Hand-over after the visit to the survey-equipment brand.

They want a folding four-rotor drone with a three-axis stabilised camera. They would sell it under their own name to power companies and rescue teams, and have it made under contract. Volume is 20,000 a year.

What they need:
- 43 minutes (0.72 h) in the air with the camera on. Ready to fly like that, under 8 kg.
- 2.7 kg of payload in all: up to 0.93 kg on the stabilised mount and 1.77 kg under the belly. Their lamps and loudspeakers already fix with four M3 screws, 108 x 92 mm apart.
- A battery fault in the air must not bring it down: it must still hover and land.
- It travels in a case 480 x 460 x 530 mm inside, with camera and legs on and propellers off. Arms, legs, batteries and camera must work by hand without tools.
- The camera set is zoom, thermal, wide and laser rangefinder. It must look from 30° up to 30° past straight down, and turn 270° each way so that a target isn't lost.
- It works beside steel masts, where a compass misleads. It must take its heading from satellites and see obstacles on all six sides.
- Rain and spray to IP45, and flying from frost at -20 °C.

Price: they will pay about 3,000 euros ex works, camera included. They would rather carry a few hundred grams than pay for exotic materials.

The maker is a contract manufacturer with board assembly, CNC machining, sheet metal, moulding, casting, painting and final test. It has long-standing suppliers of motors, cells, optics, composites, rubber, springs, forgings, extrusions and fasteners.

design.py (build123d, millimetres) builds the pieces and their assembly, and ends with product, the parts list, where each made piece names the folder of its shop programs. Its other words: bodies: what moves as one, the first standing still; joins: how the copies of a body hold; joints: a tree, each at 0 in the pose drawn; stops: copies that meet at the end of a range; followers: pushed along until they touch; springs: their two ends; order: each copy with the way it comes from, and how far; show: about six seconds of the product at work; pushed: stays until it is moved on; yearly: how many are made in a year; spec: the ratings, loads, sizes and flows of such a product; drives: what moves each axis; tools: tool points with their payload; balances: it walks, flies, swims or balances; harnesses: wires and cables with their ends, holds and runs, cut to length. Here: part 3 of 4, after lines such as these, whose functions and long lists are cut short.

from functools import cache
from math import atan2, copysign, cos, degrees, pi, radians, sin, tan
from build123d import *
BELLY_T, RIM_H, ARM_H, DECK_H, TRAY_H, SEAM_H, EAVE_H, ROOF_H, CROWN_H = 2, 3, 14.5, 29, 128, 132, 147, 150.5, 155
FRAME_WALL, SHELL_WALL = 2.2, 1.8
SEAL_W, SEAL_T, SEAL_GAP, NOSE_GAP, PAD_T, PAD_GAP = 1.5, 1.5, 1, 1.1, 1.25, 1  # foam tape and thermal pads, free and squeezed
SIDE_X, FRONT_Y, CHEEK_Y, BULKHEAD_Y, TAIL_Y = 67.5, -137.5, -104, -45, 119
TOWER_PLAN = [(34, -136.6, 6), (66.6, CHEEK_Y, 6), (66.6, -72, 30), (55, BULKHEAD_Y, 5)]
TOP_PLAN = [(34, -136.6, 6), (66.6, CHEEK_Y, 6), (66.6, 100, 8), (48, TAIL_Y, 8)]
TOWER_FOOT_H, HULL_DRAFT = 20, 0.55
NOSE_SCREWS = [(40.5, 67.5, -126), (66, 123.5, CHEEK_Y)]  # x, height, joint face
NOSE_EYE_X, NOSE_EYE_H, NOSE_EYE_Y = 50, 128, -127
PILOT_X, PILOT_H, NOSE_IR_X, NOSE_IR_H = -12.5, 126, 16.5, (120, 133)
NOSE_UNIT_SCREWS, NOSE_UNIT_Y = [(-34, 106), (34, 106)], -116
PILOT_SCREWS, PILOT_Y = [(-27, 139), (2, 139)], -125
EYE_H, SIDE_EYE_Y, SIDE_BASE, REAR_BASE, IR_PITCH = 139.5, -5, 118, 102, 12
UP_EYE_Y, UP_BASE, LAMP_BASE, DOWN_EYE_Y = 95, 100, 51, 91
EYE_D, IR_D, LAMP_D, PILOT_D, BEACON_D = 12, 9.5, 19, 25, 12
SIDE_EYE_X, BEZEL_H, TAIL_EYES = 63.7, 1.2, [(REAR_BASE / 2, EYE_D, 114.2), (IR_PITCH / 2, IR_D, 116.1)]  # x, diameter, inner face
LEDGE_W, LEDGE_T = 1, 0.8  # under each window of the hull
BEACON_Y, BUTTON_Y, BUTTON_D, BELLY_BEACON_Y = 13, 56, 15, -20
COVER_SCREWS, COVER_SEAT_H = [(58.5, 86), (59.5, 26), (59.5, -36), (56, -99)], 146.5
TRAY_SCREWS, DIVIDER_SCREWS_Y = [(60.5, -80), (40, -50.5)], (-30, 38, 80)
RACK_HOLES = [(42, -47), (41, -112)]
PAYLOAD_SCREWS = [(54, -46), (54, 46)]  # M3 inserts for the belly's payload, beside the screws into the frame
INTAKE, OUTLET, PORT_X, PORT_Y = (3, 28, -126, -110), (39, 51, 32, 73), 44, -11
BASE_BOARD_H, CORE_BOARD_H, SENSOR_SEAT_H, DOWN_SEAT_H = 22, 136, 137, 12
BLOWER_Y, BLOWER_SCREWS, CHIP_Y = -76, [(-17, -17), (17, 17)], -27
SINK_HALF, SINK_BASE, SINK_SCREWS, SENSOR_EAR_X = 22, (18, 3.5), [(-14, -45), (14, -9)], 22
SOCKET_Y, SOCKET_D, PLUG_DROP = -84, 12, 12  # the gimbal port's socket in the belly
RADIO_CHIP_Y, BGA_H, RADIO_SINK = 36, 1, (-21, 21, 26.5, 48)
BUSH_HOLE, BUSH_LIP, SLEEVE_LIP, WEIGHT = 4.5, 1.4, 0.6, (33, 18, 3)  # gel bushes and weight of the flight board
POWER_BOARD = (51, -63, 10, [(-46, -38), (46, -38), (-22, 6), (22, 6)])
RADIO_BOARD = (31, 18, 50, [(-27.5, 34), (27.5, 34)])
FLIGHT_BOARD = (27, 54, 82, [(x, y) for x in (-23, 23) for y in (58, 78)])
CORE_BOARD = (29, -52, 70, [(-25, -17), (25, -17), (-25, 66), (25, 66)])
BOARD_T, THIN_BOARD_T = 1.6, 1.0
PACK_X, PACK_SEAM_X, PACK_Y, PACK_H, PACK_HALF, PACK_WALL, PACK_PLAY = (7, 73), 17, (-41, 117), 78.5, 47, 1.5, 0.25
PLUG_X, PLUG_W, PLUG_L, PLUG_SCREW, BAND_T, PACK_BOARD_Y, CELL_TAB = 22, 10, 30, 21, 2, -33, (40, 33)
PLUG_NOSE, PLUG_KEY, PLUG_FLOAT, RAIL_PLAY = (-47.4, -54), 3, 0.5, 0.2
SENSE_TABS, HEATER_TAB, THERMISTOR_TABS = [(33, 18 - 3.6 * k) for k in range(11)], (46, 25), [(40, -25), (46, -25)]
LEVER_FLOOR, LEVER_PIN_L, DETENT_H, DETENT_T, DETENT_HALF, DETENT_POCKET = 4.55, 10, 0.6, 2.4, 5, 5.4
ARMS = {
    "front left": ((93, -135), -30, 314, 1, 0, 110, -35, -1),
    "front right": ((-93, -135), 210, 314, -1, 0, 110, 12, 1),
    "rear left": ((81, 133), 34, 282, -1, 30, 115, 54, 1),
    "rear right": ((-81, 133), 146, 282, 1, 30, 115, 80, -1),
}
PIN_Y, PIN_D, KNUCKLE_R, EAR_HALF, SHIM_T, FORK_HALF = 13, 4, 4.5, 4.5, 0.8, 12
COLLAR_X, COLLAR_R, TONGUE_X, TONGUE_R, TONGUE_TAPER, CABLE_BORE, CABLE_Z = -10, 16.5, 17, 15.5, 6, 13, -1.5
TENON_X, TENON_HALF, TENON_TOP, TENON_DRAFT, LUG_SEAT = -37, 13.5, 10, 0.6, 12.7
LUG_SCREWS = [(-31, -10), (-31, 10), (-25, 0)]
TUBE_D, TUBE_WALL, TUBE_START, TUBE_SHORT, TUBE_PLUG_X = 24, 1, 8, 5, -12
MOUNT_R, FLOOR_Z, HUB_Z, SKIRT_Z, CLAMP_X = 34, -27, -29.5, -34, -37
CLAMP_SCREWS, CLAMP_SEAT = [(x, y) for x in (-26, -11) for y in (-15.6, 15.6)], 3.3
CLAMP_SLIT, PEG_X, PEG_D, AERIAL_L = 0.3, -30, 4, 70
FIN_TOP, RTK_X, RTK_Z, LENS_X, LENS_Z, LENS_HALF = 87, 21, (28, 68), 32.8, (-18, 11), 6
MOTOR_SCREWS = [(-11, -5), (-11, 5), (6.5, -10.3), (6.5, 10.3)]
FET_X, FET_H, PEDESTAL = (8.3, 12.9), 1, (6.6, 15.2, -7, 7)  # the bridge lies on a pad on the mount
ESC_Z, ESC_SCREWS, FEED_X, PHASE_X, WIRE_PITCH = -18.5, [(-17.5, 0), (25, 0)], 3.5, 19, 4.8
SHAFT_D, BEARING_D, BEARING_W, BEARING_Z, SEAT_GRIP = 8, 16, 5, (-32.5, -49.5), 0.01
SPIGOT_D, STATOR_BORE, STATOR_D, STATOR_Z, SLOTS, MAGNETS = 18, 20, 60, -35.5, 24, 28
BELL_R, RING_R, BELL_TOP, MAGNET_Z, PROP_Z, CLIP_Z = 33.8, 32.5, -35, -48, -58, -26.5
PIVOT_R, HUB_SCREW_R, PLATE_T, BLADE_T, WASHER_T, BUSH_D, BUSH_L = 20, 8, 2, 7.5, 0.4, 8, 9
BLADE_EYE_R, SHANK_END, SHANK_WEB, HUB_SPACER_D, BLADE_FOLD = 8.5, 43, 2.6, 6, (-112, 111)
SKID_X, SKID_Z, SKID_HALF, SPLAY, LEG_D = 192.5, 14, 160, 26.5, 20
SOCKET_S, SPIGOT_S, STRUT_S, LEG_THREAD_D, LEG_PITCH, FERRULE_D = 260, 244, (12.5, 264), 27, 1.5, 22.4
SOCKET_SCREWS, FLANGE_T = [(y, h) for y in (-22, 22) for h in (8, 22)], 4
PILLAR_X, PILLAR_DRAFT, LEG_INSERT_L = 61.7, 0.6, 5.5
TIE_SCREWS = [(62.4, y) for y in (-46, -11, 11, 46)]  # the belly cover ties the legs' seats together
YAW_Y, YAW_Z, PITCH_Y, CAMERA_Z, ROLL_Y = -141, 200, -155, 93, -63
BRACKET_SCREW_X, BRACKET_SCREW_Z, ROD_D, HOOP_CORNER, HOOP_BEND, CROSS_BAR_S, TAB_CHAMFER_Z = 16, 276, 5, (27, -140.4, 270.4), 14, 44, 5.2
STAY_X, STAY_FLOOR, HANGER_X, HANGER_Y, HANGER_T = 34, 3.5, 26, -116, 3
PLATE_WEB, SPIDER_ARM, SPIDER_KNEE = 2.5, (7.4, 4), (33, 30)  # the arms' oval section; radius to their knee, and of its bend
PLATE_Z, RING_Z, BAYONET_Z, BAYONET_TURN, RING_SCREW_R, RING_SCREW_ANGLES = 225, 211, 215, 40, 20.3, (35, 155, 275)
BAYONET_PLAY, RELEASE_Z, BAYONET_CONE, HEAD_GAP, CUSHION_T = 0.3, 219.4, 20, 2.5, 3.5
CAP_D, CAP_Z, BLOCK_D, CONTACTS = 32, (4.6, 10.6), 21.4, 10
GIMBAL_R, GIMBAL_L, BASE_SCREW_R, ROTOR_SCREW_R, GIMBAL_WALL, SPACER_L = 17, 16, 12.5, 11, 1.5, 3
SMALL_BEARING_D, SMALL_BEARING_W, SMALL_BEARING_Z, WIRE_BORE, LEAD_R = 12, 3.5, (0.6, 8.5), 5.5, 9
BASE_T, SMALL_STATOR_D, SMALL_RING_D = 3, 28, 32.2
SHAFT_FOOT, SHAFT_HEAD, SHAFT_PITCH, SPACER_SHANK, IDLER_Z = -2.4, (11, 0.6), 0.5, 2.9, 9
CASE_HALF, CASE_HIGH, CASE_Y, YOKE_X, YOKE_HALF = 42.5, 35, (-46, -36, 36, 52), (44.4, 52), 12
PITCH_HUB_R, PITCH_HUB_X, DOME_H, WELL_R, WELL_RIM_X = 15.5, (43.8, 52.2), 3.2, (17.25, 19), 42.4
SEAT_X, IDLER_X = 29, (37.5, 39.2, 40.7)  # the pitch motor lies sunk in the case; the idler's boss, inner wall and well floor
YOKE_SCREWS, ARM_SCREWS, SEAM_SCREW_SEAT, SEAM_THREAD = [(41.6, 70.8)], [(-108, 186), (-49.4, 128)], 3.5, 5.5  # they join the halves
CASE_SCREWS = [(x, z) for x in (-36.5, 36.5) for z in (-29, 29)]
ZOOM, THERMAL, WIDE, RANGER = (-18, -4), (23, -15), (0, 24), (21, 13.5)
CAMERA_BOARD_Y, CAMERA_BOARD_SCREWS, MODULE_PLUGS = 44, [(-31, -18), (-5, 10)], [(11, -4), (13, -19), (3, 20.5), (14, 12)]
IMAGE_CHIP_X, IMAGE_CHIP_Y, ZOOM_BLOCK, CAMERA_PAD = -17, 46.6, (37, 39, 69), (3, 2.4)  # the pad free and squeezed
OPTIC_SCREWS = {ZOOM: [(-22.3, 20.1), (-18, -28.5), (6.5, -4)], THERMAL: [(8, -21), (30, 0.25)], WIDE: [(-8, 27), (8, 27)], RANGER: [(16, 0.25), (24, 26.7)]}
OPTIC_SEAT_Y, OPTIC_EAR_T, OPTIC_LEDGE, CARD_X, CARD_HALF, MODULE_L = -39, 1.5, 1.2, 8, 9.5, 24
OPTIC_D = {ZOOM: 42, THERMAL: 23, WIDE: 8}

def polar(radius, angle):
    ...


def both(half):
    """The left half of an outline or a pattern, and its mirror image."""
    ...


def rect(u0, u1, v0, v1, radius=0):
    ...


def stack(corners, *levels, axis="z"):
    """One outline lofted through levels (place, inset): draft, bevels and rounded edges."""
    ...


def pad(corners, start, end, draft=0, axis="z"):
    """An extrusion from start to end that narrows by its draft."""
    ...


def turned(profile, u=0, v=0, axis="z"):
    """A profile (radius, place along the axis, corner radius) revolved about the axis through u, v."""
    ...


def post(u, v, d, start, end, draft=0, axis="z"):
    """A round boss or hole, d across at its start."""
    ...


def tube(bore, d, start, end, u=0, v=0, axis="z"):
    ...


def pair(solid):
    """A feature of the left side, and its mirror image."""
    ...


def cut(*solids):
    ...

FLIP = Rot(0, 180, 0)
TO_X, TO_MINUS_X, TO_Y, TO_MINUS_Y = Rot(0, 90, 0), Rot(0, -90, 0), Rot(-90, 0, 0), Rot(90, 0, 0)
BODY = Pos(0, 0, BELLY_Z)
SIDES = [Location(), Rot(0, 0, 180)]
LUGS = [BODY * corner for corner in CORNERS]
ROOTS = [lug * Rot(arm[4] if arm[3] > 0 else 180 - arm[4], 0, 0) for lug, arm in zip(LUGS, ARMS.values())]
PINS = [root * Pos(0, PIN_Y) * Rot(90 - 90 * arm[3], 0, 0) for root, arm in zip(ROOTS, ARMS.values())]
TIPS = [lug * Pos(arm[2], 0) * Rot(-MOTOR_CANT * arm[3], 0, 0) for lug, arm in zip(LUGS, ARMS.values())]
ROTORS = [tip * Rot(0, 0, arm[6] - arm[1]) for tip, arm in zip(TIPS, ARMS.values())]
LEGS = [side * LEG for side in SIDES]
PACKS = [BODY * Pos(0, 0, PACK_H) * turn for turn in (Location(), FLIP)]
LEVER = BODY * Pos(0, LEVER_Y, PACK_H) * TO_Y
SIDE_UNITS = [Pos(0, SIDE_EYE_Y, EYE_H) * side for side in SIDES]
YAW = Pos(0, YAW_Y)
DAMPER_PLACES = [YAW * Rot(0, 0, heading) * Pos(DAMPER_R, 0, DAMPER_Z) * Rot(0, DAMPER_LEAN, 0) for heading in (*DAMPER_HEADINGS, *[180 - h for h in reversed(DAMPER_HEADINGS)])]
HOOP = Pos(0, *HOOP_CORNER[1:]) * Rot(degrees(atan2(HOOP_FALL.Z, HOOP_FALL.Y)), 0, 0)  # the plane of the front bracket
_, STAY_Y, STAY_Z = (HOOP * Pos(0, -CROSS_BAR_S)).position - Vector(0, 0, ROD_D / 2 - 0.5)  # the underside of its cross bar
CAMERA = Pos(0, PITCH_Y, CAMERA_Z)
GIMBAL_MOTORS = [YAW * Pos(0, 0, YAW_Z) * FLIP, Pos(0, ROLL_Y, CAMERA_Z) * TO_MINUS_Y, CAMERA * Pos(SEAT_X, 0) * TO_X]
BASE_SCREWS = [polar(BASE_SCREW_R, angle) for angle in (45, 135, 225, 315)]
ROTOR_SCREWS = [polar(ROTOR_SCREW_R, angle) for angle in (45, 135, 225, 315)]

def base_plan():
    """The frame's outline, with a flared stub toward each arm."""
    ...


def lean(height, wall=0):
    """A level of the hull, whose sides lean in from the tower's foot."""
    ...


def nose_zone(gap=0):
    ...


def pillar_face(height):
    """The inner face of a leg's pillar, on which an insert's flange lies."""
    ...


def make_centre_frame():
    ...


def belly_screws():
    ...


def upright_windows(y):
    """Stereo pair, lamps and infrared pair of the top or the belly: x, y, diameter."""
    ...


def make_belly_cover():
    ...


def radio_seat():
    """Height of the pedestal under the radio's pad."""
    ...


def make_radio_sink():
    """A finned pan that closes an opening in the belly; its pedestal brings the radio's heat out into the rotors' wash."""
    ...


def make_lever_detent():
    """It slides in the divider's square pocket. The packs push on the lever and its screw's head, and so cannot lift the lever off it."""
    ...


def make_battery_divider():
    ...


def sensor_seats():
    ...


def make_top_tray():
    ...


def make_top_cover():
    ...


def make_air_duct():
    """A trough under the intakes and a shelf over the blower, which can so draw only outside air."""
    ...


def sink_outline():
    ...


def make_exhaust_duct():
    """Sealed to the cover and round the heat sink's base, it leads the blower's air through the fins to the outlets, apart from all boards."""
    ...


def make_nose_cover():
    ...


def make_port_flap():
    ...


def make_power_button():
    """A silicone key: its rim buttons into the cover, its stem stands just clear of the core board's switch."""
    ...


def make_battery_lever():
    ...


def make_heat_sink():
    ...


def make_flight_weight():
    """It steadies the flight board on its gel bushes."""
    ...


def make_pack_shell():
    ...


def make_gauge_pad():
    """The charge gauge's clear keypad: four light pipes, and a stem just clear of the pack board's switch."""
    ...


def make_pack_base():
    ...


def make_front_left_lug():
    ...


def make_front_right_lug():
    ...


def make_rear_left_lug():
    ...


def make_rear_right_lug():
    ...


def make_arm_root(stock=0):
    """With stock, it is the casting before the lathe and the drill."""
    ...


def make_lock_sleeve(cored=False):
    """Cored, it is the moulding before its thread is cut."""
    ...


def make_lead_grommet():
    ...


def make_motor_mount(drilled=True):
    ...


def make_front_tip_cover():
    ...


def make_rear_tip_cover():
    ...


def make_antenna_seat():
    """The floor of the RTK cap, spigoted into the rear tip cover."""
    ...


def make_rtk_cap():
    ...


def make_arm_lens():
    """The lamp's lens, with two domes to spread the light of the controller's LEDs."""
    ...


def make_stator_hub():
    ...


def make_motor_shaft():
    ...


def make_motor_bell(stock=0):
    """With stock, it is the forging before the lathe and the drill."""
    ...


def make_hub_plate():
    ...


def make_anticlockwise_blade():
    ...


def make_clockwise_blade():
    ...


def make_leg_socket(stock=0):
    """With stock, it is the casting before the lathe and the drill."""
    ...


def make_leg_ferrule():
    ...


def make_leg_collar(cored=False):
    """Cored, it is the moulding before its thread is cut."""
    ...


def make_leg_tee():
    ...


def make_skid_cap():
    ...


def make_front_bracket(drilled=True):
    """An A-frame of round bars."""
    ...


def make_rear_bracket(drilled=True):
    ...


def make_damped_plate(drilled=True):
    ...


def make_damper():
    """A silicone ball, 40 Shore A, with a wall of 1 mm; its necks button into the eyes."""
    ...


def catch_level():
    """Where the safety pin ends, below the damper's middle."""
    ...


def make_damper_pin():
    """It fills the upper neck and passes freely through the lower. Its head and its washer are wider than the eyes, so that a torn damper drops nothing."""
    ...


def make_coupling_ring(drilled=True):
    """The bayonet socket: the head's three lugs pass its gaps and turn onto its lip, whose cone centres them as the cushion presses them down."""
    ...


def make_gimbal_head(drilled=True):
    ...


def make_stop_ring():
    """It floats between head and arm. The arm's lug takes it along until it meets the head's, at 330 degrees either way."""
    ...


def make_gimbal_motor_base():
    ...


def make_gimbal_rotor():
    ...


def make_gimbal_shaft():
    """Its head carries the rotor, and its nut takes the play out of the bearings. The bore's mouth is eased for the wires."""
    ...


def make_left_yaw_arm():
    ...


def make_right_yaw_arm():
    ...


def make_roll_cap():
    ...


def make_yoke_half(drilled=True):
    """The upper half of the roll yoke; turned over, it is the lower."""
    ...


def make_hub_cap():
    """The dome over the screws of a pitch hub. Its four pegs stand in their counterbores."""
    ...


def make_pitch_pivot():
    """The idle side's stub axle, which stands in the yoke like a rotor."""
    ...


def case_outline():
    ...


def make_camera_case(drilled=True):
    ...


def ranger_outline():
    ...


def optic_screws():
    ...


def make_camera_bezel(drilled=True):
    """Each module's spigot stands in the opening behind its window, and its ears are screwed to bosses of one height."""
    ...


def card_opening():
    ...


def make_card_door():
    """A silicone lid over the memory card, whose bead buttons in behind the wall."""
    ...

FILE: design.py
def make_camera_back():
    _, _, seam, back = CASE_Y
    with BuildPart() as part:
        add(stack(case_outline(), (seam, 0.9), (back - 7, 1.2), (back, 7), axis="y"))
        bosses = [post(x, z, 7, seam - 2, back, -2, "y") for x, z in CASE_SCREWS]
        cut(stack(case_outline(), (seam - 1, 2.2), (back - 7.8, 2.7), (back - 2.4, 7.6), axis="y").cut(*bosses))
        add(pad(rect(IMAGE_CHIP_X - 6.5, IMAGE_CHIP_X + 6.5, -6.5, 6.5, 1), back - 2, IMAGE_CHIP_Y + CAMERA_PAD[1], 3, "y"))  # takes the processor's heat
        cut(pad(card_opening(), back + 0.1, back - 3, -1.5, "y"))
        cut(*[turned([(0, back), (2.3, back), (2.1, seam + 4), (1.1, seam + 4), (1.1, seam - 1), (0, seam - 1)], x, z, "y") for x, z in CASE_SCREWS])
    return part.part


# ---------------------------------------------------------------- circuit boards

def plain_board(sizes, hole=2.4):
    half, front, rear, screws = sizes
    return rect(-half, half, front, rear, 3), [(x, y, hole) for x, y in screws], BOARD_T


def board_shapes():
    """Outline, holes (x, y, diameter) and thickness of each board."""
    half, front, rear, screws = CORE_BOARD
    wing = [(half, PORT_Y - 8, 1), (PORT_X + 4.5, PORT_Y - 8, 1), (PORT_X + 4.5, PORT_Y + 8, 1), (half, PORT_Y + 8, 1)]
    side = [(-20.6, 12.8, 1.5), (-14.2, 12.8, 1), (-14.2, 8, 1), (-7.8, 8, 1), (-7.8, 12.8, 1), (14, 12.8, 3), (29.5, 7.8, 1.5)]
    return {
        "power": plain_board(POWER_BOARD), "radio": plain_board(RADIO_BOARD), "flight": plain_board(FLIGHT_BOARD, BUSH_HOLE),
        "core": (both([(half, front, 3), *wing, (half, rear, 3)]), [(x, y, 2.4) for x, y in screws] + [(x, y, 2.2) for x, y in SINK_SCREWS], BOARD_T),
        "speed": ([*side, *[(x, -y, r) for x, y, r in reversed(side)]], [(x, y, 2.2) for x, y in ESC_SCREWS], BOARD_T),
        "pack": (rect(12, 67, -41, 41, 3), [], BOARD_T),
        "gimbal": ([(*polar(15.6, 11.25 + 22.5 * k), 12) for k in range(16)], [(0, 0, 6.5), (LEAD_R, 0, 3), *[(x, y, SPACER_SHANK) for x, y in BASE_SCREWS[::2]]], THIN_BOARD_T),
        "camera": (rect(-35, 24, -24, 24, 3), [(x, -z, 2.2) for x, z in CAMERA_BOARD_SCREWS], BOARD_T),
    }


def board(name, wire_pads=()):
    outline, holes, thickness = board_shapes()[name]
    with BuildPart() as part:
        add(pad(outline, 0, thickness))
        for x, y, d in [*holes, *wire_pads]:
            cut(post(x, y, d, -1, 3))
    return part.part


def make_power_board():
    return board("power")


def make_radio_board():
    return board("radio")


def make_flight_board():
    return board("flight")


def make_core_board():
    return board("core")


def make_speed_controller():
    return board("speed", [(PHASE_X, k * WIRE_PITCH, 1.6) for k in (-1, 0, 1)])


def make_pack_board():
    return board("pack")


def make_gimbal_driver():
    return board("gimbal")


def make_camera_board():
    return board("camera")


# ---------------------------------------------------------------- bought parts

def bought(solids, holes=()):
    with BuildPart() as part:
        add(solids)
        if holes:
            cut(*holes)
    return part.part


def hexagon(flats, start, end):
    return pad([polar(flats / 2 / cos(pi / 6), 60 * k) for k in range(6)], start, end)


def cross_recess(top, size):
    return [pad(rect(-a, a, -b, b), top - 0.9, top + 1) for a, b in ((size, 0.25), (0.25, size))]


def shank(d, length, point=0.15):
    return [(0, -length), (d / 2 - point * d, -length), (d / 2, (0.8 if point > 0.2 else point) * d - length), (d / 2, 0)]


@cache
def button_screw(length):  # ISO 7380 M3
    return bought([turned([*shank(3, length), (2.85, 0), (2.85, 0.3), (2.2, 1.1), (1.3, 1.65), (0, 1.65)])], [hexagon(2, 0.6, 2)])


@cache
def pan_screw(length):  # ISO 7045 M2
    return bought([turned([*shank(2, length), (2, 0), (2, 1.6, 0.9), (0, 1.6)])], cross_recess(1.6, 1))


@cache
def tapping_screw(d=2.2, length=6.5):
    head, high = {1.7: (3.2, 1.4), 2.2: (4.2, 1.8), 2.9: (5.5, 2.4)}[d]
    return bought([turned([*shank(d, length, 0.4), (head / 2, 0), (head / 2, high, high / 2), (0, high)])], cross_recess(high, d / 2))


def cap_screw():  # ISO 4762 M2.5 x 8
    return bought([turned([*shank(2.5, 8), (2.25, 0), (2.25, 2.5, 0.3), (0, 2.5)])], [hexagon(2, 1.2, 3)])


def shoulder_screw(length):
    return bought([post(0, 0, 7, 0, 2.5), post(0, 0, PIN_D - 0.04, 0, -length), post(0, 0, 3, -length, -length - 4)], [hexagon(2.5, 1, 3)])


@cache
def ring(bore, d, high):
    return bought([tube(bore, d, 0, high)])


def arm_tube(length):
    return bought([tube(TUBE_D - 2 * TUBE_WALL, TUBE_D, TUBE_START - length, -TUBE_SHORT, axis="x")], [post(PEG_X, 0, PEG_D, 0, -TUBE_D)])


def lock_nut():  # ISO 10511 M3
    return bought([hexagon(5.5, 0, 2.4), turned([(0, 2.4), (2.6, 2.4), (2.6, 4, 0.5), (0, 4)])], [post(0, 0, 3, -1, 5)])


def e_clip():  # DIN 6799 6
    return bought([tube(6, 12, 0, 0.7)], [pad([(0, -2.63), (2, -2.63), (7, -4), (7, 4), (2, 2.63), (0, 2.63)], -1, 1)])


def stator(bore, d, high, slots):
    """A laminated core with its pole shoes and a coil on each tooth."""
    r, root, end = d / 2, bore / 2 + (d - bore) / 4.2, high / 6
    coil, shoe = 0.9 * pi * root / slots, 0.8 * pi * r / slots
    with BuildPart() as part:
        add([tube(bore, bore + 3, 0, high), tube(bore + 2, 2 * root + 1, end, high - end)])
        with PolarLocations(0, slots):
            add([pad(rect(-coil, coil, 0.5, high - 0.5, 0.7 * coil), root, r - 1.2, axis="x"), pad([(r - 1.3, -shoe), (r - 0.35, -shoe), (r, 0), (r - 0.35, shoe), (r - 1.3, shoe)], end, high - end)])
    return part.part


def magnet_ring(bore, d, high, poles):
    wide = 0.4 * pi * bore / poles
    with BuildPart() as part:
        add(tube(d - 1.8, d, 0, high))
        with PolarLocations(0, poles):
            add(pad(rect(bore / 2, d / 2 - 0.7, -wide, wide), 0.5, high - 0.5))
    return part.part


@cache
def window(d, crown=0.0, ledge=LEDGE_T):
    """A round window on its ledge, flush with a wall of 1.8; with a crown, a lens in a raised rim."""
    r = d / 2 - 0.06
    face = [(r - 0.3, 2.2), (0.78 * r, 2.2), (0.7 * r, 1.5), (0.4 * r, 1.5 + crown, 0.6 * r), (0, 1.5 + crown)] if crown else [(0, 1.8)]
    return bought([turned([(0, ledge), (r, ledge), (r, 1.8), *face])])


def beacon_lens():
    return bought([window(BEACON_D, 1.8), post(0, 0, 5, LEDGE_T, -14)])


def seal(plan, seat, inset):
    """Foam tape round an outline, at its free thickness."""
    return stack(plan, (seat, inset), (seat + SEAL_T, inset)) - stack(plan, (seat - 1, inset + SEAL_W), (seat + 2 * SEAL_T, inset + SEAL_W))


def rim_seal(plan, height):
    return bought([seal(both(plan), *lean(height - SEAL_GAP, 0.28))], [pad(rect(-80, 80, FRONT_Y - 5, CHEEK_Y), TRAY_H - 2, SEAM_H + 1)])


@cache
def nose_seals():
    """Two lengths of tape round the nose cover's edge, which butt against the frame's screw bosses."""
    wall = stack(both(TOWER_PLAN), lean(DECK_H, 0.2), lean(ROOF_H, 0.2)) - stack(both(TOWER_PLAN), lean(0, 0.2 + SEAL_W), lean(CROWN_H, 0.2 + SEAL_W))
    (_, low, _), (x, h, y), reach = *NOSE_SCREWS, nose_zone(NOSE_GAP - SEAL_T)
    bosses = [pad(rect(-SIDE_X, SIDE_X, FRONT_Y, CHEEK_Y), low - 3.1, low + 3.1), *pair(post(x, h, 4.6, y - 2, y + 2, axis="y"))]
    tape = bought([wall & reach.fillet(0.6, reach.edges())], [nose_zone(NOSE_GAP), *bosses])
    return [bought([length]) for length in tape.solids().sort_by(Axis.Z)]


def plug_outline(x=PLUG_X):
    return rect(x - PLUG_W / 2, x + PLUG_W / 2, -PLUG_L / 2, PLUG_L / 2, 0.5)


def keyed_outline(x=PLUG_X):
    """The plug's nose. One corner is cut off, so that it enters its socket only one way up."""
    w, l = PLUG_W / 2, PLUG_L / 2
    return [(x - w, -l, 0.5), (x + w, -l, 0.5), (x + w, l - PLUG_KEY, 0.5), (x + w - PLUG_KEY, l, 0.5), (x - w, l, 0.5)]


def plug_seal():
    """A band round the plug, which the socket's mouth squeezes by a fifth."""
    rear = PACK_Y[0] - 2.8
    return bought([stack(plug_outline(), (rear, -BAND_T), (rear - 2, -BAND_T), (rear - 3, -0.5), axis="y")], [stack(plug_outline(), (rear + 1, 0.02), (rear - 4, 0.02), axis="y")])


def vent_mesh(mouth):
    return bought([stack(rect(*mouth, 2), (0, 0.2), (0.5, 0.2)).moved(Pos(-(mouth[0] + mouth[1]) / 2, 0))])


def ears(screws, start, end, reach, axis="z"):
    """The screw ears of a sensor unit, and their holes."""
    return [pad(rect(u - reach[0], u + reach[1], v - reach[2], v + reach[3], 1), start, end, axis=axis) for u, v in screws], [post(u, v, 2.4, start, end, axis=axis) for u, v in screws]


def side_sensor_unit():
    seat = SENSOR_SEAT_H - EYE_H
    lugs, holes = ears([(46, -SENSOR_EAR_X), (46, SENSOR_EAR_X)], seat, seat + 1.5, (3, 5, 3, 3))
    eyes = [post(y, 0, d, 55, 62.8, axis="x") for y, d in both([(SIDE_BASE / 2, 10), (IR_PITCH / 2, 8)])]
    return bought([pad(rect(50, 56, -65, 65), -6, 6), *eyes, *lugs], holes)

def upper_sensor_unit():
    lugs, holes = ears(sensor_seats()[4:], SENSOR_SEAT_H, SENSOR_SEAT_H + 1.5, (3, 3, 3, 5))
    upward = [post(x, y, min(d - 2, 11.5), 144, 148 if d == EYE_D else 151) for x, y, d in upright_windows(UP_EYE_Y)]
    rearward = [post(x, EYE_H, 7.6, UP_EYE_Y, y, axis="y") for x, y in both([(REAR_BASE / 2, 105), (IR_PITCH / 2, 114.5)])]
    return bought([pad(rect(-55.4, 55.4, UP_EYE_Y - 6, UP_EYE_Y + 6), 133, 145), *upward, *rearward, *lugs], holes)


def lower_sensor_unit():
    lugs, holes = ears(both([(10, DOWN_EYE_Y + 10)]), DOWN_SEAT_H - 1.5, DOWN_SEAT_H, (3, 3, 5, 3))
    eyes = [post(x, y, min(d - 2, 11.5), 6, 2.6) for x, y, d in upright_windows(DOWN_EYE_Y)]
    return bought([pad(rect(-55.4, 55.4, DOWN_EYE_Y - 6, DOWN_EYE_Y + 6), 4.5, 8), pad(rect(-16, 16, DOWN_EYE_Y - 6, DOWN_EYE_Y + 6), 8, DOWN_SEAT_H), *eyes, *lugs], holes)


def nose_sensor_unit():
    y, (_, h) = NOSE_UNIT_Y, NOSE_UNIT_SCREWS[0]
    plate = pad(both([(38, h + 5), (42, NOSE_EYE_H + 3), (48, NOSE_EYE_H + 3), (46, h - 5)]), y, y + 1.5, axis="y")
    infrared = pad(rect(NOSE_IR_X - 5, NOSE_IR_X + 5, h, NOSE_IR_H[1] + 5, 2), y + 1.5, y - 16, axis="y")
    return bought([plate, infrared, *pair(post(NOSE_EYE_X, NOSE_EYE_H, 10, y + 1.5, NOSE_EYE_Y + 2.6, axis="y"))], [post(x, h, 2.4, y - 1, y + 2, axis="y") for x, h in NOSE_UNIT_SCREWS])


def pilot_camera():
    lugs, holes = ears(PILOT_SCREWS, PILOT_Y, PILOT_Y + 1.5, (6, 6, 6, 3), "y")
    case = pad(rect(PILOT_X - 11, PILOT_X + 11, PILOT_H - 11, PILOT_H + 11, 2), PILOT_Y, PILOT_Y + 11, axis="y")
    return bought([case, post(PILOT_X, PILOT_H, 20, PILOT_Y, PILOT_Y - 8, axis="y"), *lugs], holes)


def blower():
    case = [pad(rect(-20, 20, -20, 20, 3), 0, 1.5), post(0, 0, 39, 0, 10), pad(rect(-13, 13, 0, 20), 0, 10)]
    return bought(case, [tube(16, 30, 3, 11), pad(rect(-12, 12, 12, 21), 3, 9), *[post(x, y, 2.4, -1, 2) for x, y in BLOWER_SCREWS]])


def block(length, width, high):
    return bought([pad(rect(-length / 2, length / 2, -width / 2, width / 2), 0, high)])


def pack_socket():
    w, l = PLUG_W / 2, PLUG_L / 2
    case = [pad(rect(-w - 2.8, w + 2.8, -l - 2.8, l + 2.8, 1), 0, 4.2, axis="y"), pad(rect(-w - 5, w + 5, -PLUG_SCREW - 3, PLUG_SCREW + 3, 2), 0, -13, axis="y")]
    mouth = [stack(keyed_outline(0), (-6.6, -PLUG_FLOAT), (0, -PLUG_FLOAT), axis="y"), stack(plug_outline(0), (0, -PLUG_FLOAT), (0.6, -0.8 * BAND_T), (5, -0.8 * BAND_T), axis="y")]
    return bought(case, [*mouth, *[post(0, z, 2, 0, -5, axis="y") for z in (-PLUG_SCREW, PLUG_SCREW)]])


def pack_plug():
    shoulder, tip = PLUG_NOSE
    return bought([pad(plug_outline(), PACK_BOARD_Y - BOARD_T, shoulder, axis="y"), stack(keyed_outline(), (shoulder, 0), (tip + 1.5, 0), (tip, 0.8), axis="y")])


def cell_stack():
    back, (x, z) = PACK_X[0] + PACK_WALL, CELL_TAB
    cells = [pad(rect(back + 0.5, 68, 7.2 * k - 43.1, 7.2 * k - 36.1, 1.5), -24, 108, axis="y") for k in range(12)]
    tabs = [pad(rect(x - 5, x + 5, way * z - 0.5, way * z + 0.5), -23, PACK_BOARD_Y, axis="y") for way in (1, -1)]
    tabs += [pad(rect(u - 1.5, u + 1.5, v - 0.4, v + 0.4), -22, PACK_BOARD_Y, axis="y") for u, v in (*SENSE_TABS, HEATER_TAB, *THERMISTOR_TABS)]
    return bought([pad(rect(back, back + 3, -24, 108), -43, 43), *cells, *tabs])


def port_socket():
    return bought([post(0, 0, SOCKET_D - 0.1, -4, BELLY_T), post(0, 0, 18, BELLY_T, BELLY_T + 4.5)])


def port_plug():
    """The angled plug that is moulded onto the gimbal mount's lead."""
    return bought([turned([(0, 0), (7.5, 0), (7.5, -6), (6, -7), (6, -PLUG_DROP - 4, 2), (0, -PLUG_DROP - 4)]), post(0, -PLUG_DROP, 7, 0, -10, 3, "y")], [post(0, 0, SOCKET_D - 0.45, 0, -4)])


def leg_insert():
    return bought([tube(3, 4, 0, LEG_INSERT_L), tube(3, 6.4, -0.8, 0)])


def gel_bush():
    r, low, high = BUSH_HOLE / 2, -BUSH_LIP, BOARD_T + BUSH_LIP
    return bought([turned([(1.5, low), (3.2, low), (3.2, 0), (r, 0), (r, BOARD_T), (3.2, BOARD_T), (3.2, high), (1.5, high)])])


def bush_sleeve():
    high = BOARD_T + BUSH_LIP
    return bought([tube(2.3, 3, -BUSH_LIP, high), tube(2.3, 6, high, high + SLEEVE_LIP)])


def driver_spacer():
    return bought([tube(2.2, 4, -SPACER_L, 0), tube(2.2, SPACER_SHANK + 0.04, -SPACER_L - 0.9, -SPACER_L)])


def idler_bearing():  # MF128
    return bought([tube(10.6, SMALL_BEARING_D, 0, SMALL_BEARING_W), tube(10.6, 13.6, SMALL_BEARING_W - 0.8, SMALL_BEARING_W)])


def lug_grommet():
    r = CABLE_BORE / 2 + 0.2
    return bought([turned([(2.3, 0), (r, 0), (r, 2.6), (8, 2.6), (8, 3.4), (2.3, 3.4)])])


def contact_block():
    """Potted under its cap. Each pin runs on a ring of its own, so that none meets another's as the head is turned"""
    pins = [post(*polar(1.1 * k, 140 * k), 0.7, -1.5, -HEAD_GAP) for k in range(CONTACTS)]
    return bought([turned([(0, -1.5), (BLOCK_D / 2, -1.5), (BLOCK_D / 2, CAP_Z[0]), (CAP_D / 2, CAP_Z[0]), (CAP_D / 2, CAP_Z[1], 1), (0, CAP_Z[1])]), *pins])


def release_pin():
    return bought([turned([(0, 15.8), (1, 15.8), (1, 18.5), (2.04, 18.5), (2.04, 23.2), (3.4, 23.2), (3.4, 26, 0.8), (0, 26)])])


def encoder_ring():
    """Its nut is run up to 0.02 N m, which preloads the bearings lightly, and thread-locking adhesive keeps it there."""
    return bought([turned([(SHAFT_D / 2, SHAFT_FOOT), (7, SHAFT_FOOT), (7, -0.6), (4.6, -0.6), (4.6, SMALL_BEARING_Z[0]), (SHAFT_D / 2, SMALL_BEARING_Z[0])])])


def camera_module(centre, wide, high, length, corner):
    (x, z), face = centre, CASE_Y[0] + 2
    return pad(rect(x - wide / 2, x + wide / 2, z - high / 2, z + high / 2, corner), face, face + length, axis="y")


def optic(centre, body, holes=()):
    """A module with its spigot and its screw ears."""
    face, screws = CASE_Y[0] + 2, OPTIC_SCREWS[centre]
    if centre in OPTIC_D:
        spigot = post(*centre, OPTIC_D[centre] - 2 * OPTIC_LEDGE - 0.1, face, face - 0.9, axis="y")
    else:
        spigot = stack(ranger_outline(), (face, OPTIC_LEDGE + 0.05), (face - 0.9, OPTIC_LEDGE + 0.05), axis="y")
    lugs = [Pos(x, 0, z) * Rot(0, -degrees(atan2(centre[1] - z, centre[0] - x)), 0) * pad(rect(-2.4, 8, -2.4, 2.4, 2.3), OPTIC_SEAT_Y, OPTIC_SEAT_Y + OPTIC_EAR_T, axis="y") for x, z in screws]
    return bought([*body, spigot, *lugs], [*holes, *[post(x, z, 2.2, OPTIC_SEAT_Y, OPTIC_SEAT_Y + OPTIC_EAR_T, axis="y") for x, z in screws]])


def zoom_module():
    face = CASE_Y[0] + 2
    posts = [post(x, z, 4.5, CAMERA_BOARD_Y - 6, CAMERA_BOARD_Y, axis="y") for x, z in CAMERA_BOARD_SCREWS]
    barrel = [post(*ZOOM, 42, face, face + 14, axis="y"), camera_module(ZOOM, *ZOOM_BLOCK, 4).moved(Pos(0, 14))]
    return optic(ZOOM, [*barrel, *posts], [post(x, z, 2, CAMERA_BOARD_Y - 5, CAMERA_BOARD_Y, axis="y") for x, z in CAMERA_BOARD_SCREWS])


def ranger_window():
    return bought([pad(rect(-12.95, 12.95, -9.95, 9.95, 3.45), 0, 1.2)])


# ---------------------------------------------------------------- assembly

def spots(places, points, z=0, turn=Location()):
    """Each point of a pattern, at height z, on each of the places."""
    return [place * Pos(p[0], p[1], z) * turn for place in places for p in points]


def upright(place, x, y, z, turn=TO_MINUS_Y):
    return place * Pos(x, y, z) * turn


CENTRE = [(0, 0)]
LOWER_PLATE_Z = PROP_Z - 2 * PLATE_T - BUSH_L
BLADES = [rotor * side * Pos(PIVOT_R, 0, PROP_Z - PLATE_T - WASHER_T - BLADE_T / 2) for rotor in ROTORS for side in SIDES]
UNDER_DECK = BODY * Pos(0, 0, BASE_BOARD_H) * FLIP
CHIP = BODY * Pos(0, CHIP_Y, CORE_BOARD_H + BOARD_T)
PACK_SOCKETS = [BODY * Pos(x, BULKHEAD_Y - lean(PACK_H, FRAME_WALL)[1], PACK_H) * Rot(HULL_DRAFT, 0, 0) * turn
                for x, turn in ((PLUG_X, Location()), (-PLUG_X, FLIP))]  # the right socket is turned over, as its pack is
NOSE_FACE = TOWER_PLAN[0][1] + lean(PILOT_H)[1] + 0.6
IDLER = CAMERA * Pos(-SEAT_X, 0) * TO_MINUS_X
DRIVERS = [motor * Pos(0, 0, -GIMBAL_WALL - SPACER_L) * Rot(180, 0, 90) for motor in GIMBAL_MOTORS]
PORT = BODY * Pos(0, SOCKET_Y)


def window_places(d):
    """Where the windows of one size sit in the top, the belly, the sides, the tail and the nose."""
    places = [BODY * Pos(x, y, CROWN_H - 2) for x, y, size in upright_windows(UP_EYE_Y) if size == d]
    places += [BODY * Pos(x, y, BELLY_T) * FLIP for x, y, size in upright_windows(DOWN_EYE_Y) if size == d]
    if d != LAMP_D:
        side, face = (SIDE_BASE, SIDE_EYE_X + BEZEL_H) if d == EYE_D else (IR_PITCH, SIDE_EYE_X)
        places += [upright(BODY * unit, face, y, 0, TO_X) for unit in SIDE_UNITS for y in (-side / 2, side / 2)]
        places += [upright(BODY, x, tail, EYE_H, TO_Y) for x, size, tail in both(TAIL_EYES) if size == d]
        nose = both([(NOSE_EYE_X, NOSE_EYE_Y + 1.8, NOSE_EYE_H)]) if d == EYE_D else [(NOSE_IR_X, NOSE_FACE, h) for h in NOSE_IR_H]
        places += [upright(BODY, *point) for point in nose]
    return places


def placed(piece, places):
    return [place * piece for place in places]


if __name__ == "__main__":
    assembly = Compound(children=[
        BODY * make_centre_frame(),  # Centre frame-1
        BODY * make_belly_cover(),  # Belly cover-1
        BODY * make_battery_divider(),  # Battery divider-1
        BODY * make_top_tray(),  # Top tray-1
        BODY * make_top_cover(),  # Top cover-1
        BODY * make_nose_cover(),  # Nose cover-1
        BODY * make_air_duct(),  # Air duct-1
        BODY * make_exhaust_duct(),  # Exhaust duct-1
        BODY * bought([seal(sink_outline(), CORE_BOARD_H + BOARD_T + SPACER_L, -SEAL_W)]),  # Sink seal-1
        BODY * bought([seal(base_plan(), BELLY_T, 0.2)]),  # Belly seal-1
        BODY * rim_seal(TOWER_PLAN, TRAY_H),  # Tower seal-1
        BODY * rim_seal(TOP_PLAN, SEAM_H),  # Top seal-1
        BODY * nose_seals()[0],  # Chin seal-1
        BODY * nose_seals()[1],  # Brow seal-1
        *placed(make_port_flap(), [BODY * Pos(0, PORT_Y) * side * Pos(PORT_X, 0, ROOF_H - 0.6) for side in SIDES]),  # Port flap
        BODY * Pos(0, BUTTON_Y, CROWN_H) * make_power_button(),  # Power button-1
        *placed(vent_mesh(INTAKE), spots([BODY], both([(sum(INTAKE[:2]) / 2, 0)]), ROOF_H - 2)),  # Intake mesh
        *placed(vent_mesh(OUTLET), spots([BODY], both([(sum(OUTLET[:2]) / 2, 0)]), ROOF_H - 2)),  # Outlet mesh
        *placed(window(EYE_D, 0.6), window_places(EYE_D)),  # Stereo window
        *placed(window(IR_D), window_places(IR_D)),  # Infrared window
        *placed(window(LAMP_D, 0.8), window_places(LAMP_D)),  # Floodlight lens
        *placed(beacon_lens(), [BODY * Pos(0, BEACON_Y, CROWN_H - 1.2), BODY * Pos(0, BELLY_BEACON_Y, BELLY_T) * FLIP]),  # Beacon lens
        upright(BODY, PILOT_X, NOSE_FACE, PILOT_H) * window(PILOT_D, 1.2),  # Pilot window-1
        *placed(side_sensor_unit(), [BODY * unit for unit in SIDE_UNITS]),  # Side sensor unit
        BODY * upper_sensor_unit(),  # Upper sensor unit-1
        BODY * lower_sensor_unit(),  # Lower sensor unit-1
        BODY * nose_sensor_unit(),  # Nose sensor unit-1
        BODY * pilot_camera(),  # Pilot camera-1
        UNDER_DECK * make_power_board(),  # Power board-1
        UNDER_DECK * make_radio_board(),  # Radio board-1
        UNDER_DECK * make_flight_board(),  # Flight board-1
        *placed(gel_bush(), spots([UNDER_DECK], FLIGHT_BOARD[3])),  # Gel bush
        *placed(bush_sleeve(), spots([UNDER_DECK], FLIGHT_BOARD[3])),  # Bush sleeve
        *placed(tapping_screw(2.2, 9.5), spots([UNDER_DECK], FLIGHT_BOARD[3], BOARD_T + BUSH_LIP + SLEEVE_LIP)),  # Flight screw
        BODY * Pos(0, sum(FLIGHT_BOARD[1:3]) / 2, BASE_BOARD_H + WEIGHT[2] / 2) * make_flight_weight(),  # Flight weight-1
        BODY * make_radio_sink(),  # Radio sink-1
        BODY * Pos(0, RADIO_CHIP_Y, radio_seat()) * block(11, 11, PAD_T),  # Radio thermal pad-1
        BODY * Pos(0, 0, CORE_BOARD_H) * make_core_board(),  # Core board-1
        CHIP * block(17, 17, SPACER_L - PAD_GAP),  # Vision processor-1
        CHIP * Pos(0, 0, SPACER_L - PAD_T) * block(17, 17, PAD_T),  # Thermal pad-1
        CHIP * Pos(0, 0, SPACER_L) * make_heat_sink(),  # Heat sink-1
        *placed(ring(2.2, 4, SPACER_L), spots([BODY], SINK_SCREWS, CORE_BOARD_H + BOARD_T)),  # Sink spacer
        *placed(pan_screw(8), spots([BODY], SINK_SCREWS, CORE_BOARD_H, FLIP)),  # Sink screw
        BODY * Pos(0, BLOWER_Y, SENSOR_SEAT_H) * blower(),  # Blower-1
        *placed(tapping_screw(), spots([BODY], [p for sizes in (POWER_BOARD, RADIO_BOARD) for p in sizes[3]], BASE_BOARD_H - BOARD_T, FLIP)),  # Base screw
        *placed(tapping_screw(), spots([BODY], both([(10, DOWN_EYE_Y + 10)]), DOWN_SEAT_H - 1.5, FLIP)),  # Base screw
        *placed(tapping_screw(), spots([BODY], both(TRAY_SCREWS), TRAY_H + SHELL_WALL)),  # Tray screw
        *placed(tapping_screw(), spots([BODY], CORE_BOARD[3], CORE_BOARD_H + BOARD_T)),  # Deck screw
        *placed(tapping_screw(), spots([BODY], sensor_seats() + [(x, BLOWER_Y + y) for x, y in BLOWER_SCREWS], SENSOR_SEAT_H + 1.5)),  # Deck screw
        *placed(tapping_screw(), spots([BODY], both(COVER_SCREWS), COVER_SEAT_H + 1.5)),  # Cover screw
        *placed(tapping_screw(), [upright(BODY, x, y - 1.5, h) for x, h, y in both(NOSE_SCREWS)]),  # Nose screw
        *placed(tapping_screw(), [upright(BODY, x, y + 1.5, h, TO_Y) for screws, y in ((NOSE_UNIT_SCREWS, NOSE_UNIT_Y), (PILOT_SCREWS, PILOT_Y)) for x, h in screws]),  # Nose unit screw
        *placed(tapping_screw(2.9, 9.5), [BODY * Pos(0, y, DECK_H - FRAME_WALL) * FLIP for y in DIVIDER_SCREWS_Y]),  # Divider screw
        *placed(tapping_screw(2.9, 9.5), [BODY * Pos(0, y, TRAY_H + SHELL_WALL) for y in DIVIDER_SCREWS_Y]),  # Divider screw
        *placed(button_screw(8), spots([BODY], belly_screws(), 0, FLIP)),  # Belly screw
        *placed(tapping_screw(2.9, 9.5), spots([BODY], both(TIE_SCREWS), 0, FLIP)),  # Tie screw
        PORT * port_socket(),  # Port socket-1
        PORT * port_plug(),  # Port plug-1
        *placed(leg_insert(), [upright(BODY * side, pillar_face(h), y, h, TO_X) for side in SIDES for y, h in SOCKET_SCREWS]),  # Leg insert
        *placed(ring(3, 4, -4), [upright(Location(), x, FRONT_Y, BRACKET_SCREW_Z) for x in (-BRACKET_SCREW_X, BRACKET_SCREW_X)]),  # Insert
        *placed(ring(3, 4, -4), spots([BODY], both(RACK_HOLES), ROOF_H)),  # Rack insert
        *placed(ring(3, 4, -5.7), spots([BODY], both(PAYLOAD_SCREWS), 0, FLIP)),  # Payload insert
        LEVER * Pos(0, 0, -DETENT_POCKET) * ring(3, 4, -5.7),  # Lever insert-1
        LEVER * make_lever_detent(),  # Lever detent-1
        LEVER * make_battery_lever(),  # Battery lever-1
        LEVER * Pos(0, 0, -DETENT_POCKET) * ring(4.4, 7, DETENT_POCKET - DETENT_T),  # Lever spring-1
        LEVER * Pos(0, 0, LEVER_PIN_L - DETENT_POCKET) * shoulder_screw(LEVER_PIN_L),  # Lever screw-1
        *placed(pack_socket(), PACK_SOCKETS),  # Pack socket
        *placed(pan_screw(6), [upright(socket, 0, FRAME_WALL, z, TO_Y) for socket in PACK_SOCKETS for z in (-PLUG_SCREW, PLUG_SCREW)]),  # Pack socket screw
        *placed(make_pack_base(), PACKS),  # Pack base
        *placed(make_pack_shell(), PACKS),  # Pack shell
        *placed(cell_stack(), PACKS),  # Cell stack
        *placed(make_pack_board(), [upright(pack, 0, PACK_BOARD_Y, 0) for pack in PACKS]),  # Pack board
        *placed(pack_plug(), PACKS),  # Pack plug
        *placed(plug_seal(), PACKS),  # Plug seal
        *placed(make_gauge_pad(), PACKS),  # Gauge pad
        LUGS[0] * make_front_left_lug(),  # Front left lug-1
        LUGS[1] * make_front_right_lug(),  # Front right lug-1
        LUGS[2] * make_rear_left_lug(),  # Rear left lug-1
        LUGS[3] * make_rear_right_lug(),  # Rear right lug-1
        *placed(button_screw(8), spots(LUGS, LUG_SCREWS, LUG_SEAT)),  # Lug screw
        *placed(lug_grommet(), spots(LUGS, [(COLLAR_X, 0)], CABLE_Z, TO_X)),  # Lug grommet
        *placed(shoulder_screw(20), spots(PINS, CENTRE, FORK_HALF)),  # Hinge pin
        *placed(ring(4.3, 9, SHIM_T), [pin * Pos(0, 0, z) for pin in PINS for z in (EAR_HALF, -EAR_HALF - SHIM_T)]),  # Hinge shim
        *placed(make_arm_root(), ROOTS),  # Arm root
        *placed(make_lock_sleeve(), ROOTS),  # Lock sleeve
        *placed(arm_tube(ARMS["front left"][2]), TIPS[:2]),  # Front arm tube
        *placed(arm_tube(ARMS["rear left"][2]), TIPS[2:]),  # Rear arm tube
        *placed(ring(4.6, TUBE_D - 2 * TUBE_WALL + 0.6, -6), spots(TIPS, [(TUBE_PLUG_X, 0)], 0, TO_X)),  # Tube plug
        *placed(make_motor_mount(), TIPS),  # Motor mount
        *placed(make_lead_grommet(), TIPS),  # Lead grommet
        *placed(make_front_tip_cover(), TIPS[:2]),  # Front tip cover
        *placed(make_rear_tip_cover(), TIPS[2:]),  # Rear tip cover
        *placed(cap_screw(), spots(TIPS, CLAMP_SCREWS, CLAMP_SEAT)),  # Clamp screw
        *placed(make_arm_lens(), TIPS),  # Arm lens
        *placed(block(10, 4, -AERIAL_L), spots(TIPS[:2], [(RTK_X, 0)], FIN_TOP - SHELL_WALL)),  # Link antenna
        *placed(make_antenna_seat(), TIPS[2:]),  # Antenna seat
        *placed(bought([post(0, 0, 38, 0, 30, 3)]), spots(TIPS[2:], [(RTK_X, 0)], RTK_Z[0] + SHELL_WALL)),  # RTK antenna
        *placed(make_rtk_cap(), spots(TIPS[2:], [(RTK_X, 0)], RTK_Z[0] + 1)),  # RTK cap
        *placed(make_speed_controller(), spots(TIPS, CENTRE, ESC_Z)),  # Speed controller
        *placed(bought([pad(rect(*PEDESTAL, 1), 0, PAD_T)]), spots(TIPS, CENTRE, ESC_Z - FET_H - PAD_GAP)),  # Bridge thermal pad
        *placed(pan_screw(5), spots(TIPS, ESC_SCREWS, ESC_Z + BOARD_T)),  # Controller screw
        *placed(make_stator_hub(), TIPS),  # Stator hub
        *placed(button_screw(8), spots(TIPS, MOTOR_SCREWS, FLOOR_Z)),  # Motor screw
        *placed(stator(STATOR_BORE, STATOR_D, 13.5, SLOTS), spots(TIPS, CENTRE, STATOR_Z, FLIP)),  # Stator
        *placed(ring(12.6, BEARING_D, BEARING_W), [tip * Pos(0, 0, z) for tip in TIPS for z in BEARING_Z]),  # Motor bearing outer
        *placed(ring(SHAFT_D, 10.6, BEARING_W), [tip * Pos(0, 0, z) for tip in TIPS for z in BEARING_Z]),  # Motor bearing inner
        *placed(make_motor_shaft(), ROTORS),  # Motor shaft
        *placed(ring(8.2, 10.6, -1), spots(ROTORS, CENTRE, CLIP_Z)),  # Wave washer
        *placed(e_clip(), spots(TIPS, CENTRE, CLIP_Z)),  # Shaft clip
        *placed(make_motor_bell(), ROTORS),  # Motor bell
        *placed(magnet_ring(STATOR_D + 0.7, 2 * RING_R, 11.5, MAGNETS), spots(ROTORS, CENTRE, MAGNET_Z)),  # Magnet ring
        *placed(make_hub_plate(), [rotor * Pos(0, 0, z) for rotor in ROTORS for z in (LOWER_PLATE_Z, PROP_Z - PLATE_T)]),  # Hub plate
        *placed(ring(3.2, BUSH_D, BUSH_L), spots(ROTORS, both([(PIVOT_R, 0)]), LOWER_PLATE_Z + PLATE_T)),  # Blade bush
        *placed(ring(3.2, HUB_SPACER_D, BUSH_L), spots(ROTORS, both([(HUB_SCREW_R, 0)]), LOWER_PLATE_Z + PLATE_T)),  # Hub bush
        *placed(ring(BUSH_D + 0.1, 15, WASHER_T), [place * Pos(0, 0, z) for place in BLADES for z in (-BLADE_T / 2 - WASHER_T, BLADE_T / 2)]),  # Blade washer
        *placed(ring(BUSH_D + 0.4, 13, BUSH_L - BLADE_T - 2 * WASHER_T), spots(ROTORS, both([(PIVOT_R, 0)]), LOWER_PLATE_Z + PLATE_T)),  # Blade wave washer
        *placed(make_clockwise_blade(), BLADES[:2] + BLADES[6:]),  # Clockwise blade
        *placed(make_anticlockwise_blade(), BLADES[2:6]),  # Anticlockwise blade
        *placed(button_screw(18), spots(ROTORS, both([(PIVOT_R, 0)]), LOWER_PLATE_Z, FLIP)),  # Blade bolt
        *placed(lock_nut(), spots(ROTORS, both([(PIVOT_R, 0)]), PROP_Z)),  # Blade nut
        *placed(button_screw(18), spots(ROTORS, both([(HUB_SCREW_R, 0)]), LOWER_PLATE_Z, FLIP)),  # Hub screw
        *placed(make_leg_socket(), LEGS),  # Leg socket
        *placed(button_screw(10), [upright(BODY * side, SIDE_X + FLANGE_T, y, h, TO_X) for side in SIDES for y, h in SOCKET_SCREWS]),  # Leg screw
        *placed(make_leg_ferrule(), LEGS),  # Leg ferrule
        *placed(make_leg_collar(), LEGS),  # Leg collar
        *placed(ring(LEG_D - 3, LEG_D, STRUT_S[1] - STRUT_S[0]), spots(LEGS, CENTRE, STRUT_S[0])),  # Strut
        *placed(make_leg_tee(), LEGS),  # Leg tee
        *placed(ring(LEG_D - 3, LEG_D, 2 * SKID_HALF), spots(LEGS, [(0, -SKID_HALF)], 0, TO_Y)),  # Skid
        *placed(make_skid_cap(), [upright(leg * side, 0, -SKID_HALF, 0) for leg in LEGS for side in SIDES]),  # Skid cap
        HOOP * make_front_bracket(),  # Front bracket-1
        *placed(button_screw(6), [upright(Location(), x, FRONT_Y - 3, BRACKET_SCREW_Z) for x in (-BRACKET_SCREW_X, BRACKET_SCREW_X)]),  # Bracket screw
        make_rear_bracket(),  # Rear bracket-1
        *placed(tapping_screw(2.9, 9.5), spots([BODY], both([(HANGER_X, HANGER_Y)]), -HANGER_T, FLIP)),  # Hanger screw
        *placed(pan_screw(8), spots([Location()], both([(STAY_X, STAY_Y)]), STAY_Z - STAY_FLOOR, FLIP)),  # Stay screw
        *placed(make_damper(), DAMPER_PLACES),  # Damper
        *placed(make_damper_pin(), DAMPER_PLACES),  # Damper pin
        *placed(ring(1.9, 11, -0.8), spots(DAMPER_PLACES, CENTRE, catch_level())),  # Catch washer
        *placed(tapping_screw(1.7, 6), spots(DAMPER_PLACES, CENTRE, catch_level() - 0.8, FLIP)),  # Catch screw
        YAW * make_damped_plate(),  # Damped plate-1
        YAW * Pos(0, 0, PLATE_Z) * contact_block(),  # Contact block-1
        YAW * Pos(0, 0, PLATE_Z) * ring(24, 34, -CUSHION_T),  # Bayonet cushion-1
        YAW * make_coupling_ring(),  # Coupling ring-1
        *placed(pan_screw(6), spots([YAW], [polar(RING_SCREW_R, angle) for angle in RING_SCREW_ANGLES], PLATE_Z + PLATE_WEB)),  # Ring screw
        upright(YAW, 0, 0, RELEASE_Z, TO_MINUS_X) * release_pin(),  # Release pin-1
        YAW * make_gimbal_head(),  # Gimbal head-1
        YAW * Pos(0, 0, PLATE_Z - HEAD_GAP) * bought([post(0, 0, 32.26, 0, -BOARD_T)]),  # Contact disc-1
        YAW * make_stop_ring(),  # Stop ring-1
        make_left_yaw_arm(),  # Left yaw arm-1
        make_right_yaw_arm(),  # Right yaw arm-1
        Pos(0, ROLL_Y + 19, CAMERA_Z) * TO_Y * make_roll_cap(),  # Roll cap-1

        *placed(make_yoke_half(), [CAMERA, CAMERA * FLIP]),  # Yoke half
        *placed(make_hub_cap(), spots([GIMBAL_MOTORS[2], IDLER], CENTRE, PITCH_HUB_X[1] - SEAT_X)),  # Hub cap
        *placed(pan_screw(8), spots([CAMERA, CAMERA * FLIP], [(-x, y) for x, y in YOKE_SCREWS], SEAM_SCREW_SEAT)),  # Yoke screw
        *placed(pan_screw(8), [upright(Location(), SEAM_SCREW_SEAT, y, z, TO_X) for y, z in ARM_SCREWS]),  # Yaw arm screw
        *placed(make_gimbal_motor_base(), GIMBAL_MOTORS),  # Gimbal motor base
        *placed(stator(14, SMALL_STATOR_D, 9.5, 12), spots(GIMBAL_MOTORS, CENTRE, BASE_T)),  # Gimbal stator
        *placed(ring(10.6, SMALL_BEARING_D, SMALL_BEARING_W), [motor * Pos(0, 0, z) for motor in GIMBAL_MOTORS for z in SMALL_BEARING_Z]),  # Gimbal bearing outer
        *placed(ring(SHAFT_D, 9.4, SMALL_BEARING_W), [motor * Pos(0, 0, z) for motor in GIMBAL_MOTORS for z in SMALL_BEARING_Z]),  # Gimbal bearing inner
        IDLER * Pos(0, 0, IDLER_Z) * idler_bearing(),  # Idler bearing outer-1
        IDLER * Pos(0, 0, IDLER_Z) * ring(SHAFT_D, 9.4, SMALL_BEARING_W),  # Idler bearing inner-1
        *placed(bought([post(0, 0, 4.4, 0.5, -1.3)]), spots([IDLER], BASE_SCREWS, IDLER_X[2] - SEAT_X)),  # Case plug
        *placed(ring(SHAFT_D + 0.1, 9.4, 1), spots(GIMBAL_MOTORS, CENTRE, SMALL_BEARING_Z[1] + SMALL_BEARING_W)),  # Rotor shim
        *placed(ring(2.4, 3.1, BASE_T), spots(GIMBAL_MOTORS, [(0, -LEAD_R)])),  # Lead liner
        *placed(make_gimbal_shaft(), GIMBAL_MOTORS),  # Gimbal shaft
        *placed(make_gimbal_rotor(), GIMBAL_MOTORS),  # Gimbal rotor
        *placed(magnet_ring(SMALL_STATOR_D + 0.5, SMALL_RING_D, 9, 14), spots(GIMBAL_MOTORS, CENTRE, BASE_T + 1)),  # Gimbal magnet ring
        *placed(encoder_ring(), GIMBAL_MOTORS),  # Encoder ring
        *placed(make_gimbal_driver(), DRIVERS),  # Gimbal driver
        *placed(driver_spacer(), spots(GIMBAL_MOTORS, BASE_SCREWS[::2], -GIMBAL_WALL)),  # Driver spacer
        *placed(pan_screw(8), spots(GIMBAL_MOTORS, BASE_SCREWS[::2], -GIMBAL_WALL - SPACER_L - THIN_BOARD_T, FLIP)),  # Driver screw
        *placed(pan_screw(4), spots(GIMBAL_MOTORS, BASE_SCREWS[1::2], -GIMBAL_WALL, FLIP)),  # Flange screw
        *placed(pan_screw(8), spots([*GIMBAL_MOTORS, IDLER], ROTOR_SCREWS, GIMBAL_L + 5)),  # Rotor screw
        IDLER * make_pitch_pivot(),  # Pitch pivot-1
        CAMERA * make_camera_case(),  # Camera case-1
        CAMERA * make_camera_bezel(),  # Camera bezel-1
        CAMERA * make_camera_back(),  # Camera back-1
        *placed(pan_screw(8), [upright(CAMERA, x, y, z, turn) for y, turn in ((CASE_Y[1] - 4, TO_MINUS_Y), (CASE_Y[2] + 4, TO_Y)) for x, z in CASE_SCREWS]),  # Case screw
        CAMERA * zoom_module(),  # Zoom camera-1
        CAMERA * optic(THERMAL, [camera_module(THERMAL, 24, 24, MODULE_L, 5)]),  # Thermal camera-1
        CAMERA * optic(WIDE, [camera_module(WIDE, 10, 10, 12, 1)]),  # Wide camera-1
        CAMERA * optic(RANGER, [camera_module(RANGER, 26, 20, MODULE_L, 3.5)]),  # Rangefinder-1
        *placed(pan_screw(5), [upright(CAMERA, x, OPTIC_SEAT_Y + OPTIC_EAR_T, z, TO_Y) for x, z in optic_screws()]),  # Module screw
        CAMERA * make_card_door(),  # Card door-1
        upright(CAMERA, ZOOM[0], CASE_Y[0] - 1, ZOOM[1]) * window(OPTIC_D[ZOOM], 1.2, 0),  # Zoom window-1
        upright(CAMERA, THERMAL[0], CASE_Y[0] + 1, THERMAL[1]) * window(OPTIC_D[THERMAL], 0.6, 0),  # Thermal window-1
        upright(CAMERA, WIDE[0], CASE_Y[0] + 1, WIDE[1]) * window(OPTIC_D[WIDE], 0, 0),  # Wide window-1
        upright(CAMERA, RANGER[0], CASE_Y[0], RANGER[1]) * ranger_window(),  # Rangefinder window-1
        upright(CAMERA, 0, CAMERA_BOARD_Y, 0, TO_Y) * make_camera_board(),  # Camera board-1
        *placed(pan_screw(5), [upright(CAMERA, x, CAMERA_BOARD_Y + BOARD_T, z, TO_Y) for x, z in CAMERA_BOARD_SCREWS]),  # Camera board screw
        upright(CAMERA, IMAGE_CHIP_X, IMAGE_CHIP_Y + CAMERA_PAD[1], 0) * block(11, 11, CAMERA_PAD[0]),  # Camera thermal pad-1
    ])


# ---------------------------------------------------------------- parts list

GREY, BLACK, BLADE_GREY = "#565b63 plastic", "#1c1d20 plastic", "#45474c plastic"
GREY_PAINT, BLACK_PAINT, CAMERA_PAINT, ANODISED = "#4d5158 paint", "#1c1d20 paint", "#34373c paint", "black anodised"
NYLON, DIE_CAST, BAR = "PA6-GF30", "aluminium A380", "aluminium 6061-T6"

MADE = {
    (NYLON, GREY): ["Centre frame", "Battery divider"],
    ("PC-ABS", GREY): ["Belly cover", "Top tray", "Top cover", "Nose cover"],
    ("PC-ABS V0", BLACK): ["Pack base", "Pack shell"],
    ("PC-ABS", "#34373c plastic"): ["Roll cap", "Hub cap", "Air duct", "Exhaust duct"],
    ("acetal (POM)", "#34373c plastic"): ["Stop ring", "Lever detent"],
    ("PC", BLACK): ["Antenna seat", "RTK cap"],
    ("PC", "clear"): ["Arm lens"],
    (NYLON, BLACK): ["Front tip cover", "Rear tip cover", "Battery lever", "Lock sleeve", "Leg ferrule", "Leg collar", "Leg tee", "Damper pin"],
    (NYLON, BLADE_GREY): ["Clockwise blade", "Anticlockwise blade"],
    ("silicone", "#60656c rubber"): ["Port flap", "Power button"],
    ("silicone", "black rubber"): ["Damper", "Lead grommet", "Card door"],
    ("silicone", "clear"): ["Gauge pad"],
    ("rubber EPDM", "black rubber"): ["Skid cap"],
    (DIE_CAST, GREY_PAINT): ["Front left lug", "Front right lug", "Rear left lug", "Rear right lug", "Arm root", "Leg socket", "Front bracket", "Rear bracket", "Damped plate"],
    (DIE_CAST, BLACK_PAINT): ["Motor mount", "Radio sink"],
    (DIE_CAST, CAMERA_PAINT): ["Coupling ring", "Gimbal head", "Left yaw arm", "Right yaw arm", "Yoke half", "Camera case", "Camera bezel", "Camera back"],
    (BAR, ANODISED): ["Stator hub", "Motor bell", "Gimbal motor base", "Gimbal rotor", "Pitch pivot", "Hub plate"],
    ("aluminium 6063-T6", ANODISED): ["Heat sink"],
    ("stainless steel 420", "stainless steel"): ["Motor shaft"],
    ("stainless steel 303", "stainless steel"): ["Gimbal shaft"],
    ("brass C360", "brass"): ["Flight weight"],
    ("FR4", "#14301f plastic"): ["Power board", "Radio board", "Flight board", "Core board", "Speed controller", "Pack board", "Gimbal driver", "Camera board"],
}
